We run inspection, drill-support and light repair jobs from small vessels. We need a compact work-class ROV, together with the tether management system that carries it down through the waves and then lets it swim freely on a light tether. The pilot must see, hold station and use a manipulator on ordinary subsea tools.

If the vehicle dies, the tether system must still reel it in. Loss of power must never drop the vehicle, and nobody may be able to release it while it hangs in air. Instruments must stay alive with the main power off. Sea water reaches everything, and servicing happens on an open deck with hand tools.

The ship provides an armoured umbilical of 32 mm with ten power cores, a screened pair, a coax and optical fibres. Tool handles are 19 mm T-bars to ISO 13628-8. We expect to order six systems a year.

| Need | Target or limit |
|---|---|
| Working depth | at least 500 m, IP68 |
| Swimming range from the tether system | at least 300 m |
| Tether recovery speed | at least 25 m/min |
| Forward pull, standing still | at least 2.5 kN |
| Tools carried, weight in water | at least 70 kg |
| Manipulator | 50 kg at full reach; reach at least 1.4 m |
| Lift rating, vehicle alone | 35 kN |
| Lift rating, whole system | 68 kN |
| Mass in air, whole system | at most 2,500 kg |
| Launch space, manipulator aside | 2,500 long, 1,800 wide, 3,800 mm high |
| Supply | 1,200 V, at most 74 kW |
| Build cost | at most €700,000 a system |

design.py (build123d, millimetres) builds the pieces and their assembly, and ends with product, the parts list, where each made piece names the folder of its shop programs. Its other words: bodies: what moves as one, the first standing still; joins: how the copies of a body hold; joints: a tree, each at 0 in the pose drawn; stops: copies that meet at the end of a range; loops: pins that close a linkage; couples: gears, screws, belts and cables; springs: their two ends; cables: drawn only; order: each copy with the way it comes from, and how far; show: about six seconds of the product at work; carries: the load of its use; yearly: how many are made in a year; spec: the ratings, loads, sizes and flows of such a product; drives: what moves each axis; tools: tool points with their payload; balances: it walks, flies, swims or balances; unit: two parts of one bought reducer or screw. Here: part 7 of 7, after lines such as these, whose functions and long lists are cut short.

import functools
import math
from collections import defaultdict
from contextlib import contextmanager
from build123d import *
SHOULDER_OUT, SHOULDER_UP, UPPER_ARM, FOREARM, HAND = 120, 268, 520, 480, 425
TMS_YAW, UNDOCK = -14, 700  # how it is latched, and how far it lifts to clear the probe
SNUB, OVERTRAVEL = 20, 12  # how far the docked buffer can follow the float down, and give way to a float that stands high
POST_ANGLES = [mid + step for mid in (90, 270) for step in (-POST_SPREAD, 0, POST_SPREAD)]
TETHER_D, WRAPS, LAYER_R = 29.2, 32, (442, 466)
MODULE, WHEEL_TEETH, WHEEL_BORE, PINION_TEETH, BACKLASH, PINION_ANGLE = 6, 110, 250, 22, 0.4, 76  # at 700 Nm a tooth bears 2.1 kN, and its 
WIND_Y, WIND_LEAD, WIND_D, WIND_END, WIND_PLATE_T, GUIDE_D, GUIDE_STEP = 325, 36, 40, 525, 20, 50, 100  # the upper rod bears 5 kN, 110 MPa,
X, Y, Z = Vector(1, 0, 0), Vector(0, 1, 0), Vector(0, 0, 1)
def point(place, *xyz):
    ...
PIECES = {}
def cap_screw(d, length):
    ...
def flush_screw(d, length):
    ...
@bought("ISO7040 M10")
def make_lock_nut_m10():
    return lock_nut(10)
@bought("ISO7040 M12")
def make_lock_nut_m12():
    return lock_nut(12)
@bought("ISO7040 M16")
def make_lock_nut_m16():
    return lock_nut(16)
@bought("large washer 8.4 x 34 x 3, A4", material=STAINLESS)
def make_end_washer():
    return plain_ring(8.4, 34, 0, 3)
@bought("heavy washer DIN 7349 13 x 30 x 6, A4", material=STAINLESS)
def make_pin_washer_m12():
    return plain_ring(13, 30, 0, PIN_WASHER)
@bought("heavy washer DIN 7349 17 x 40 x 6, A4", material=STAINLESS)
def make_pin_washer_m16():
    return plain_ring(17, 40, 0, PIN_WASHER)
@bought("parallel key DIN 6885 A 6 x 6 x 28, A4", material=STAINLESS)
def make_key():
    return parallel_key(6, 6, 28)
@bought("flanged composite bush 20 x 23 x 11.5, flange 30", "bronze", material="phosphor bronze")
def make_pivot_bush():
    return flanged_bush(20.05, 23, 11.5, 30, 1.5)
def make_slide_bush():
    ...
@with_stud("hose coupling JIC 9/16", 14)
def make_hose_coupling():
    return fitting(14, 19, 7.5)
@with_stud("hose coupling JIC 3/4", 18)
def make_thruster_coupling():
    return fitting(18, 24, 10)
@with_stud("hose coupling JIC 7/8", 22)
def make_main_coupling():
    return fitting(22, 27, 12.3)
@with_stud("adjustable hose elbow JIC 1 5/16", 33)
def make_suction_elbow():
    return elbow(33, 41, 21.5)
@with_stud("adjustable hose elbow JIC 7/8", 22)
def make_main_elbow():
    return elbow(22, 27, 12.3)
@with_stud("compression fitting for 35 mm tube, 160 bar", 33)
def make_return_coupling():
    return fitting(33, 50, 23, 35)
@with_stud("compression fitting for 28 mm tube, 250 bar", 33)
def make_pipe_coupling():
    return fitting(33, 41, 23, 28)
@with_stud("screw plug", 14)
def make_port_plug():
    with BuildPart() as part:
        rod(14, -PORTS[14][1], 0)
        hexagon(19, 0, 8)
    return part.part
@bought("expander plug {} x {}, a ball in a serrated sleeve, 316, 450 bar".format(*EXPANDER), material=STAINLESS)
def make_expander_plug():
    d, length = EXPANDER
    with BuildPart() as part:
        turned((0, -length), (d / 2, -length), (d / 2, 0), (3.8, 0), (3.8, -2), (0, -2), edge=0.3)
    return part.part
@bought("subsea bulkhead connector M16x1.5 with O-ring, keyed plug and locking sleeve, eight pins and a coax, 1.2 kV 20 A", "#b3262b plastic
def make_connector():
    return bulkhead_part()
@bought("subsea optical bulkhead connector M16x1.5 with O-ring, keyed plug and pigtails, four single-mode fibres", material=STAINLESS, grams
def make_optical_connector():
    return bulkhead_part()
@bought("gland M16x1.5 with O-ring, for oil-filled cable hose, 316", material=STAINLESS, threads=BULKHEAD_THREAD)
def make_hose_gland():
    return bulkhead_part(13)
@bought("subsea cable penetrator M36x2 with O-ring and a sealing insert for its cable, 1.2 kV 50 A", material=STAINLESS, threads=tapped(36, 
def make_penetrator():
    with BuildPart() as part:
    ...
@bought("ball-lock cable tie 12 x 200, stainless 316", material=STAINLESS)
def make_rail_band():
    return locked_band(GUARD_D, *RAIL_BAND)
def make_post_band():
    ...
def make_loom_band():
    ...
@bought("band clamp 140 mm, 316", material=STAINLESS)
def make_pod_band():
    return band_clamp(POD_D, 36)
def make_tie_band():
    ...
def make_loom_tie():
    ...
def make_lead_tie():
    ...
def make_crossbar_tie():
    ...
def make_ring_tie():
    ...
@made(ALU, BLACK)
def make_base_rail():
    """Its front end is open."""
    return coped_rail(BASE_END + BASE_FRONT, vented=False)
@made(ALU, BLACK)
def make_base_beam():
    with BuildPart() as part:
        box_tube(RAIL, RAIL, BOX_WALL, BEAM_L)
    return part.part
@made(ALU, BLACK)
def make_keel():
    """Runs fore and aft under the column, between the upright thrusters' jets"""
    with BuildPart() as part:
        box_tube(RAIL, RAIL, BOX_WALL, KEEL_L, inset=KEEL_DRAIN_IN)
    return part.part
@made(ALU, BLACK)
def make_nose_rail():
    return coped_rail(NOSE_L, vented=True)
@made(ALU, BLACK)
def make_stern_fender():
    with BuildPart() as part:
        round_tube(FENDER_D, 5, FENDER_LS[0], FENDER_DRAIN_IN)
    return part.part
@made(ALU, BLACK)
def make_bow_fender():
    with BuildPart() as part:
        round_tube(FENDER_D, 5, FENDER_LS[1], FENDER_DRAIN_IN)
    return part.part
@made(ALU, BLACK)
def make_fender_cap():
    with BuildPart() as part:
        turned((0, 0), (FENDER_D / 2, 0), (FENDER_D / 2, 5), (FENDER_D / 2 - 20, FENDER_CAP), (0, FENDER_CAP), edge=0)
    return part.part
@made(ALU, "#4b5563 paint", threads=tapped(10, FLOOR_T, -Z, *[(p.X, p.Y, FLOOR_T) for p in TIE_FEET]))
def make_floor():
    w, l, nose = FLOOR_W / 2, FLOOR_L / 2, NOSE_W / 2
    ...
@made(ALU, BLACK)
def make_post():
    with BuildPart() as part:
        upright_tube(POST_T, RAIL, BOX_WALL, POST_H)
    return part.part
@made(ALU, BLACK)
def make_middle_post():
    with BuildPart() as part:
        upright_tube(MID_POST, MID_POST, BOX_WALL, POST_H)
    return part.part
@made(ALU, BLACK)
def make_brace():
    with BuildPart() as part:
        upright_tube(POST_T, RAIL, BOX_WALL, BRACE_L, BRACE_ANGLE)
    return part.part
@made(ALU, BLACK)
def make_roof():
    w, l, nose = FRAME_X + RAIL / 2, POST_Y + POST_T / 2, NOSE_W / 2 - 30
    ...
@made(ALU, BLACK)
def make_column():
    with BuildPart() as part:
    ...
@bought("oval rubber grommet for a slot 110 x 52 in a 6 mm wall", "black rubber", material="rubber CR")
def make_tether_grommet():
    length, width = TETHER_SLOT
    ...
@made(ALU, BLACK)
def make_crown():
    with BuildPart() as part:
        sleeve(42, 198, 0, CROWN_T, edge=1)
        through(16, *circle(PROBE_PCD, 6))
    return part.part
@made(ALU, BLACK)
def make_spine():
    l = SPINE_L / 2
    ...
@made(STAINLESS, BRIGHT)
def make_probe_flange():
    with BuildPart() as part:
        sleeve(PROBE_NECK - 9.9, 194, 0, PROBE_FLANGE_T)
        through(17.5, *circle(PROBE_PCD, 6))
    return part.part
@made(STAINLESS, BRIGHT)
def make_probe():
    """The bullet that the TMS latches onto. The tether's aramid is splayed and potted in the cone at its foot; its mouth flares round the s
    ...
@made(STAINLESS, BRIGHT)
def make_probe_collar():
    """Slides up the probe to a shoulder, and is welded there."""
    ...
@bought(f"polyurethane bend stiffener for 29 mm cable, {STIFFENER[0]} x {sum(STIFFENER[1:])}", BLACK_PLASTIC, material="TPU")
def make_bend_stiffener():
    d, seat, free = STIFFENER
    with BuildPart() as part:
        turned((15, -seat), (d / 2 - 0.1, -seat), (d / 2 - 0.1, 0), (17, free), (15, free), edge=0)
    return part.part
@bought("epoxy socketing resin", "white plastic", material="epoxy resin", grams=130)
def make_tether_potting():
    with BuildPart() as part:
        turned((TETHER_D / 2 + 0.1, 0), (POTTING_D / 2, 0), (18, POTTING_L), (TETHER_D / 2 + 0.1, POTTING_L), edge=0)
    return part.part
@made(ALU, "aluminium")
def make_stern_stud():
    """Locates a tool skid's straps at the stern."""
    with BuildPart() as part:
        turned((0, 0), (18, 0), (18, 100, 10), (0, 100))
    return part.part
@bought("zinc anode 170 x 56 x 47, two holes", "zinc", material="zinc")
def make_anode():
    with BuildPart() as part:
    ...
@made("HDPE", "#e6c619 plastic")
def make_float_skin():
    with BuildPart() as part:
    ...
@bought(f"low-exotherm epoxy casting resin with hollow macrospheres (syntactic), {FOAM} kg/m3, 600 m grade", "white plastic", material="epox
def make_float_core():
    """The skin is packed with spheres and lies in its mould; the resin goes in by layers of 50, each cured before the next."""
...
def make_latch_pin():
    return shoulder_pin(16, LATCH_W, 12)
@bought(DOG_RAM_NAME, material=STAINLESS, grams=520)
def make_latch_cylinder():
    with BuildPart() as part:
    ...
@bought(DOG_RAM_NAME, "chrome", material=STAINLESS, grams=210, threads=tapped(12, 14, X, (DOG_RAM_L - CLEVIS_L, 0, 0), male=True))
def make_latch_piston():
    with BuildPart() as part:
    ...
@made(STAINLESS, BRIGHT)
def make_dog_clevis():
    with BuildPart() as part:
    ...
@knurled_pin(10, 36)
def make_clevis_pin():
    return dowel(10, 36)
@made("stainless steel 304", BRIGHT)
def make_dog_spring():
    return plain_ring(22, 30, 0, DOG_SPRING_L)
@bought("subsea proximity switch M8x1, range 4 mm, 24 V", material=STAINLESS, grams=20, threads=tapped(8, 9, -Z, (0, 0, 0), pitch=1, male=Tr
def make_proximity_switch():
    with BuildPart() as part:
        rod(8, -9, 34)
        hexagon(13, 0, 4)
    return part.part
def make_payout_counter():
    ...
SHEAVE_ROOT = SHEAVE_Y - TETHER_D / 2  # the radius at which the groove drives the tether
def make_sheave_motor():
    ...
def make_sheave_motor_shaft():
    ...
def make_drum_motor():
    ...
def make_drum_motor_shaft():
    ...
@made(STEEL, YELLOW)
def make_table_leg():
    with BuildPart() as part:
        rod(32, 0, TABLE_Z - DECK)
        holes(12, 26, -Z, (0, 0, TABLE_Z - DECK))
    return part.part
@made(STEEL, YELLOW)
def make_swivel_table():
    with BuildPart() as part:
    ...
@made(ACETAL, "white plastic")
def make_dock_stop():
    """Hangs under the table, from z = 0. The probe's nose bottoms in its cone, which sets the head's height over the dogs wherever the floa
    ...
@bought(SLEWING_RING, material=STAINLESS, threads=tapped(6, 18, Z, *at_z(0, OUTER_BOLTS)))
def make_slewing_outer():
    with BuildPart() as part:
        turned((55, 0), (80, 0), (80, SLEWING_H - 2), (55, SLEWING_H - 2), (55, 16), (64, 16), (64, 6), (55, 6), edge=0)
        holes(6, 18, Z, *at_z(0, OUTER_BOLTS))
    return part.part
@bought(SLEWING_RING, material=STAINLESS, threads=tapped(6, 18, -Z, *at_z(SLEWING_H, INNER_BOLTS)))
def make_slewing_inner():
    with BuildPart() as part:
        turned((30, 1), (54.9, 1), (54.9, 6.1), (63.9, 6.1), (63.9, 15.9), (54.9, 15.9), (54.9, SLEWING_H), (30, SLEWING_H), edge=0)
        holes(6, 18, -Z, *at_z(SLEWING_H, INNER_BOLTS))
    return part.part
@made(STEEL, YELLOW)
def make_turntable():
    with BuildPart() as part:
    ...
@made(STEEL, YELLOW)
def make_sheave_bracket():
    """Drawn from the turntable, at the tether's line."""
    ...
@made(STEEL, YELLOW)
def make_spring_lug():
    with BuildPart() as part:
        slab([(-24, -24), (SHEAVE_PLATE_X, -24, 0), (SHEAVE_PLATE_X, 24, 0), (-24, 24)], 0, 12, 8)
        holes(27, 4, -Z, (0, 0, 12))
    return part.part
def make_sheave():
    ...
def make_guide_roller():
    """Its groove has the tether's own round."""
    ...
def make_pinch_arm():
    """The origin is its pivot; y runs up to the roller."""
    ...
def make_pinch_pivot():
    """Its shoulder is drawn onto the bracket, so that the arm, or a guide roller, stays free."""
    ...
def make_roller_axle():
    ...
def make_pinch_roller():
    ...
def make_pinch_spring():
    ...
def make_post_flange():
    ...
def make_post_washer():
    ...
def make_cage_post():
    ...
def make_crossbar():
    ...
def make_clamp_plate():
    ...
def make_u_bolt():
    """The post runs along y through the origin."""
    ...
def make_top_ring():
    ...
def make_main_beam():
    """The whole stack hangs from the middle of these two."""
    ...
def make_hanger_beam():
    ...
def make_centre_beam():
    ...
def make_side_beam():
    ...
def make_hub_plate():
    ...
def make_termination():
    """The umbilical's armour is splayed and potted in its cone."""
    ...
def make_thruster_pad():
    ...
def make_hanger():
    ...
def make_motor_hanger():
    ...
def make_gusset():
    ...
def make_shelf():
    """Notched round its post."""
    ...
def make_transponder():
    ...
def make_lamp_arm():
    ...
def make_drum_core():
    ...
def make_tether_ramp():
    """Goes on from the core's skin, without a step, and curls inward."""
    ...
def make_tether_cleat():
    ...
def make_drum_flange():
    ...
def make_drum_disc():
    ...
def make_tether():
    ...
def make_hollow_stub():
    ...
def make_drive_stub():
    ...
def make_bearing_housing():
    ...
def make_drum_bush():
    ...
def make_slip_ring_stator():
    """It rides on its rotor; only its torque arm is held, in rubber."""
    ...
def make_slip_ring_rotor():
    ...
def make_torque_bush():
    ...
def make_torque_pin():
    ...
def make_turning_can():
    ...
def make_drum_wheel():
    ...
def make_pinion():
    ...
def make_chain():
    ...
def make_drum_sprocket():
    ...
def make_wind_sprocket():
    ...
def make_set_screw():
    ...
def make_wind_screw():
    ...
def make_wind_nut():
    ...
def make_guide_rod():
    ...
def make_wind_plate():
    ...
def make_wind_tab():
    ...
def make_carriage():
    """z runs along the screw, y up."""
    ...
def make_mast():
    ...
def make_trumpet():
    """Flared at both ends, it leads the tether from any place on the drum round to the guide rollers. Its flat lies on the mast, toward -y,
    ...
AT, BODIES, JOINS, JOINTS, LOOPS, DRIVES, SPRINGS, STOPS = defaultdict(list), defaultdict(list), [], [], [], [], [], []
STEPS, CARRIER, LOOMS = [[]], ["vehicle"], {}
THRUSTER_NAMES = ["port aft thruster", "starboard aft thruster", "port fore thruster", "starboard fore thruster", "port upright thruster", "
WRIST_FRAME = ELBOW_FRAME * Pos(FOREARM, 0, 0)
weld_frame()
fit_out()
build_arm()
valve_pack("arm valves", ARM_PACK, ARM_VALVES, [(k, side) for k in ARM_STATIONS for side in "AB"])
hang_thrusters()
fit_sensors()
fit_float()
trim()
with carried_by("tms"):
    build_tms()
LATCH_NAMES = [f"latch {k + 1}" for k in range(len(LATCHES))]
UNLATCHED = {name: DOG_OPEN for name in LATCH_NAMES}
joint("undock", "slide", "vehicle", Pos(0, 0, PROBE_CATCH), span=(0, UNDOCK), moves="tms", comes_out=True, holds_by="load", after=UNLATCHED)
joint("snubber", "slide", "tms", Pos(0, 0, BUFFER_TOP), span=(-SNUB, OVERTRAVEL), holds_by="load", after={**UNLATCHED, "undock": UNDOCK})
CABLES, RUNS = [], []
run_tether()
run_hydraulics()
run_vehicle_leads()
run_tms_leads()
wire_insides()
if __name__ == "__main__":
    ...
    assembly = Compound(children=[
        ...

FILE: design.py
        *[place * make_sheave_motor() for place in AT["Sheave motor"]],  # Sheave motor
        *[place * make_sheave_motor_shaft() for place in AT["Sheave motor shaft"]],  # Sheave motor shaft
        *[place * cap_screw(12, 25) for place in AT["Screw M12x25"]],  # Screw M12x25
        *[place * make_sheave() for place in AT["Sheave"]],  # Sheave
        *[place * make_pinch_arm() for place in AT["Pinch arm"]],  # Pinch arm
        *[place * make_pinch_roller() for place in AT["Pinch roller"]],  # Pinch roller
        *[place * make_roller_axle() for place in AT["Roller axle"]],  # Roller axle
        *[place * make_guide_roller() for place in AT["Guide roller"]],  # Guide roller
        *[place * make_pinch_pivot() for place in AT["Pinch pivot"]],  # Pinch pivot
        *[place * make_pinch_spring() for place in AT["Pinch spring"]],  # Pinch spring
        *[place * make_top_ring() for place in AT["Top ring"]],  # Top ring
        *[place * make_main_beam() for place in AT["Main beam"]],  # Main beam
        *[place * make_hanger_beam() for place in AT["Hanger beam"]],  # Hanger beam
        *[place * make_centre_beam() for place in AT["Centre beam"]],  # Centre beam
        *[place * make_side_beam() for place in AT["Side beam"]],  # Side beam
        *[place * make_hub_plate() for place in AT["Hub plate"]],  # Hub plate
        *[place * make_thruster_pad() for place in AT["Thruster pad"]],  # Thruster pad
        *[place * make_hanger() for place in AT["Hanger"]],  # Hanger
        *[place * make_gusset() for place in AT["Gusset"]],  # Gusset
        *[place * make_motor_hanger() for place in AT["Motor hanger"]],  # Motor hanger
        *[place * make_cage_post() for place in AT["Cage post"]],  # Cage post
        *[place * make_post_flange() for place in AT["Post flange"]],  # Post flange
        *[place * make_wind_tab() for place in AT["Wind tab"]],  # Wind tab
        *[place * make_shelf() for place in AT["Shelf"]],  # Shelf
        *[place * make_termination() for place in AT["Termination"]],  # Termination
        *[place * cap_screw(16, 40) for place in AT["Screw M16x40"]],  # Screw M16x40
        *[place * make_small_box() for place in AT["Small box"]],  # Small box
        *[place * make_small_gasket() for place in AT["Small gasket"]],  # Small gasket
        *[place * make_small_lid() for place in AT["Small lid"]],  # Small lid
        *[place * make_transponder() for place in AT["Transponder"]],  # Transponder
        *[place * make_drum_motor() for place in AT["Drum motor"]],  # Drum motor
        *[place * make_drum_motor_shaft() for place in AT["Drum motor shaft"]],  # Drum motor shaft
        *[place * make_pinion() for place in AT["Pinion"]],  # Pinion
        *[place * make_drum_core() for place in AT["Drum core"]],  # Drum core
        *[place * make_tether_ramp() for place in AT["Tether ramp"]],  # Tether ramp
        *[place * make_drum_flange() for place in AT["Drum flange"]],  # Drum flange
        *[place * make_drum_disc() for place in AT["Drum disc"]],  # Drum disc
        *[place * make_tether_cleat() for place in AT["Tether cleat"]],  # Tether cleat
        *[place * cap_screw(8, 45) for place in AT["Screw M8x45"]],  # Screw M8x45
        *[place * make_turning_can() for place in AT["Turning can"]],  # Turning can
        *[place * make_drum_wheel() for place in AT["Drum wheel"]],  # Drum wheel
        *[place * flush_screw(8, 35) for place in AT["Flush screw M8x35"]],  # Flush screw M8x35
        *[place * make_tether() for place in AT["Tether"]],  # Tether
        *[place * make_hollow_stub() for place in AT["Hollow stub"]],  # Hollow stub
        *[place * make_drive_stub() for place in AT["Drive stub"]],  # Drive stub
        *[place * make_bearing_housing() for place in AT["Bearing housing"]],  # Bearing housing
        *[place * make_drum_bush() for place in AT["Drum bush"]],  # Drum bush
        *[place * make_slip_ring_stator() for place in AT["Slip ring stator"]],  # Slip ring stator
        *[place * make_slip_ring_rotor() for place in AT["Slip ring rotor"]],  # Slip ring rotor
        *[place * make_set_screw() for place in AT["Set screw"]],  # Set screw
        *[place * make_torque_bush() for place in AT["Torque bush"]],  # Torque bush
        *[place * make_torque_pin() for place in AT["Torque pin"]],  # Torque pin
        *[place * make_payout_counter() for place in AT["Payout counter"]],  # Payout counter
        *[place * make_drum_sprocket() for place in AT["Drum sprocket"]],  # Drum sprocket
        *[place * make_carriage() for place in AT["Carriage"]],  # Carriage
        *[place * make_slide_bush() for place in AT["Slide bush"]],  # Slide bush
        *[place * make_mast() for place in AT["Mast"]],  # Mast
        *[place * cap_screw(10, 40) for place in AT["Screw M10x40"]],  # Screw M10x40
        *[place * make_trumpet() for place in AT["Trumpet"]],  # Trumpet
        *[place * cap_screw(8, 40) for place in AT["Screw M8x40"]],  # Screw M8x40
        *[place * make_wind_screw() for place in AT["Wind screw"]],  # Wind screw
        *[place * make_wind_nut() for place in AT["Wind nut"]],  # Wind nut
        *[place * cap_screw(6, 20) for place in AT["Screw M6x20"]],  # Screw M6x20
        *[place * make_guide_rod() for place in AT["Guide rod"]],  # Guide rod
        *[place * make_wind_plate() for place in AT["Wind plate"]],  # Wind plate
        *[place * make_wind_sprocket() for place in AT["Wind sprocket"]],  # Wind sprocket
        *[place * make_chain() for place in AT["Chain"]],  # Chain
        *[place * make_post_washer() for place in AT["Post washer"]],  # Post washer
        *[place * make_crossbar() for place in AT["Crossbar"]],  # Crossbar
        *[place * make_clamp_plate() for place in AT["Clamp plate"]],  # Clamp plate
        *[place * make_u_bolt() for place in AT["U bolt"]],  # U bolt
        *[place * make_lamp_arm() for place in AT["Lamp arm"]],  # Lamp arm
        *[place * make_post_band() for place in AT["Post band"]],  # Post band
        *[place * make_tie_band() for place in AT["Tie band"]],  # Tie band
        *[place * make_loom_band() for place in AT["Loom band"]],  # Loom band
        *[place * make_loom_tie() for place in AT["Loom tie"]],  # Loom tie
        *[place * make_lead_tie() for place in AT["Lead tie"]],  # Lead tie
        *[place * make_crossbar_tie() for place in AT["Crossbar tie"]],  # Crossbar tie
        *[place * make_ring_tie() for place in AT["Ring tie"]],  # Ring tie
    ])

ALL_THRUSTERS = THRUSTER_NAMES + ["TMS thruster"]
product = {
    "name": "Work-class ROV with top-hat tether management system",
    "yearly": 6,
    "pieces": PIECES,
    "bodies": dict(BODIES),
    "joins": JOINS,
    "joints": sorted(JOINTS, key=lambda j: j["name"] != "undock"),
    "loops": LOOPS,
    "springs": SPRINGS,
    "drives": DRIVES,
    "couples": [
        {"follows": "pinion", "drive": "drum", "ratio": -WHEEL_TEETH / PINION_TEETH, "between": ["Pinion-1", "Drum wheel-1"]},
        {"follows": "wind screw", "drive": "drum", "between": ["Wind sprocket-1", "Drum sprocket-1"], "belt": "Chain-1"},
        {"follows": "traverse", "drive": "wind screw", "ratio": WIND_LEAD / 360, "between": ["Wind nut-1", "Wind screw-1"], "unit": True},
        {"follows": "pinch roller", "drive": "sheave", "between": ["Pinch roller-1", "Sheave-1"], "friction": True},
    ],
    "stops": STOPS + [{"joint": "undock", "at": 0, "between": ["Dock stop-1", "Probe-1"]}, {"joint": "pinch arm", "at": 0, "between": ["Pinch roller-1", "Sheave-1"]}],
    "tools": [{"on": "Palm-1", "at": point(WRIST_FRAME, HAND - 30, 0, 0), "payload_kg": 50}],
    "carries": [{"on": ["Floor-1"], "newtons": 800}],
    "balances": True,
    "cables": CABLES,
    "order": STEPS[0],
    "show": [
        {"move": UNLATCHED, "seconds": 0.5},
        {"move": {"undock": UNDOCK, "snubber": -SNUB, "drum": -math.degrees(UNDOCK / LAYER_R[1]), "sheave": math.degrees(UNDOCK / SHEAVE_ROOT), "pump": 720, **{name: 720 for name in ALL_THRUSTERS}}, "seconds": 1.5},
        {"move": {"azimuth": -25, "shoulder": 45, "elbow": -60, "jaw": 28, "camera pan": -35, "camera tilt": 20, **{name: 1440 for name in ALL_THRUSTERS}}, "seconds": 1.5},
        {"move": {"forearm roll": 90, "wrist pitch": -30, "wrist roll": 180, "jaw": -24, **{name: 2160 for name in ALL_THRUSTERS}}, "seconds": 1.2},
        {"move": {name: 0 for name in ("azimuth", "shoulder", "elbow", "forearm roll", "wrist pitch", "wrist roll", "jaw", "camera pan", "camera tilt", "undock", "snubber", "drum", "sheave")}, "seconds": 1.5},
        {"move": {name: 0 for name in LATCH_NAMES}, "seconds": 0.4},
    ],

    "spec": {
        "grams": 2250000,  # an estimate: vehicle with its trim weights 1,150 kg, TMS with its tether 1,100 kg
        "volts": 1200,
        "watts": 74000,
        "ip": 68,
        "flows": [{"of": "oil", "bar": bar, "in": point(AT[pipe][0], *path[0]), "out": point(AT[pipe][0], *path[-1]), "bore": bore}  # 165 L/min at 7 and 4 m/s
                  for pipe, path, bar, bore in (("Delivery pipe", DELIVERY_PATH, 180, 22), ("Return pipe", RETURN_PATH, 2, 30))],
        "loads": [
            {"on": "Probe-1", "newtons": 35000, "way": Z},  # the vehicle with its payload, at 3 g in the splash zone
            {"on": "Termination-1", "newtons": 68000, "way": Z},
            {"in": "Delivery pipe-1", "bar": 180},
            {"in": "Pressure pipe-1", "bar": 180},
            {"in": "Manifold-1", "bar": 180},
            {"in": "Thruster manifold-1", "bar": 180},
        ],
    },
}
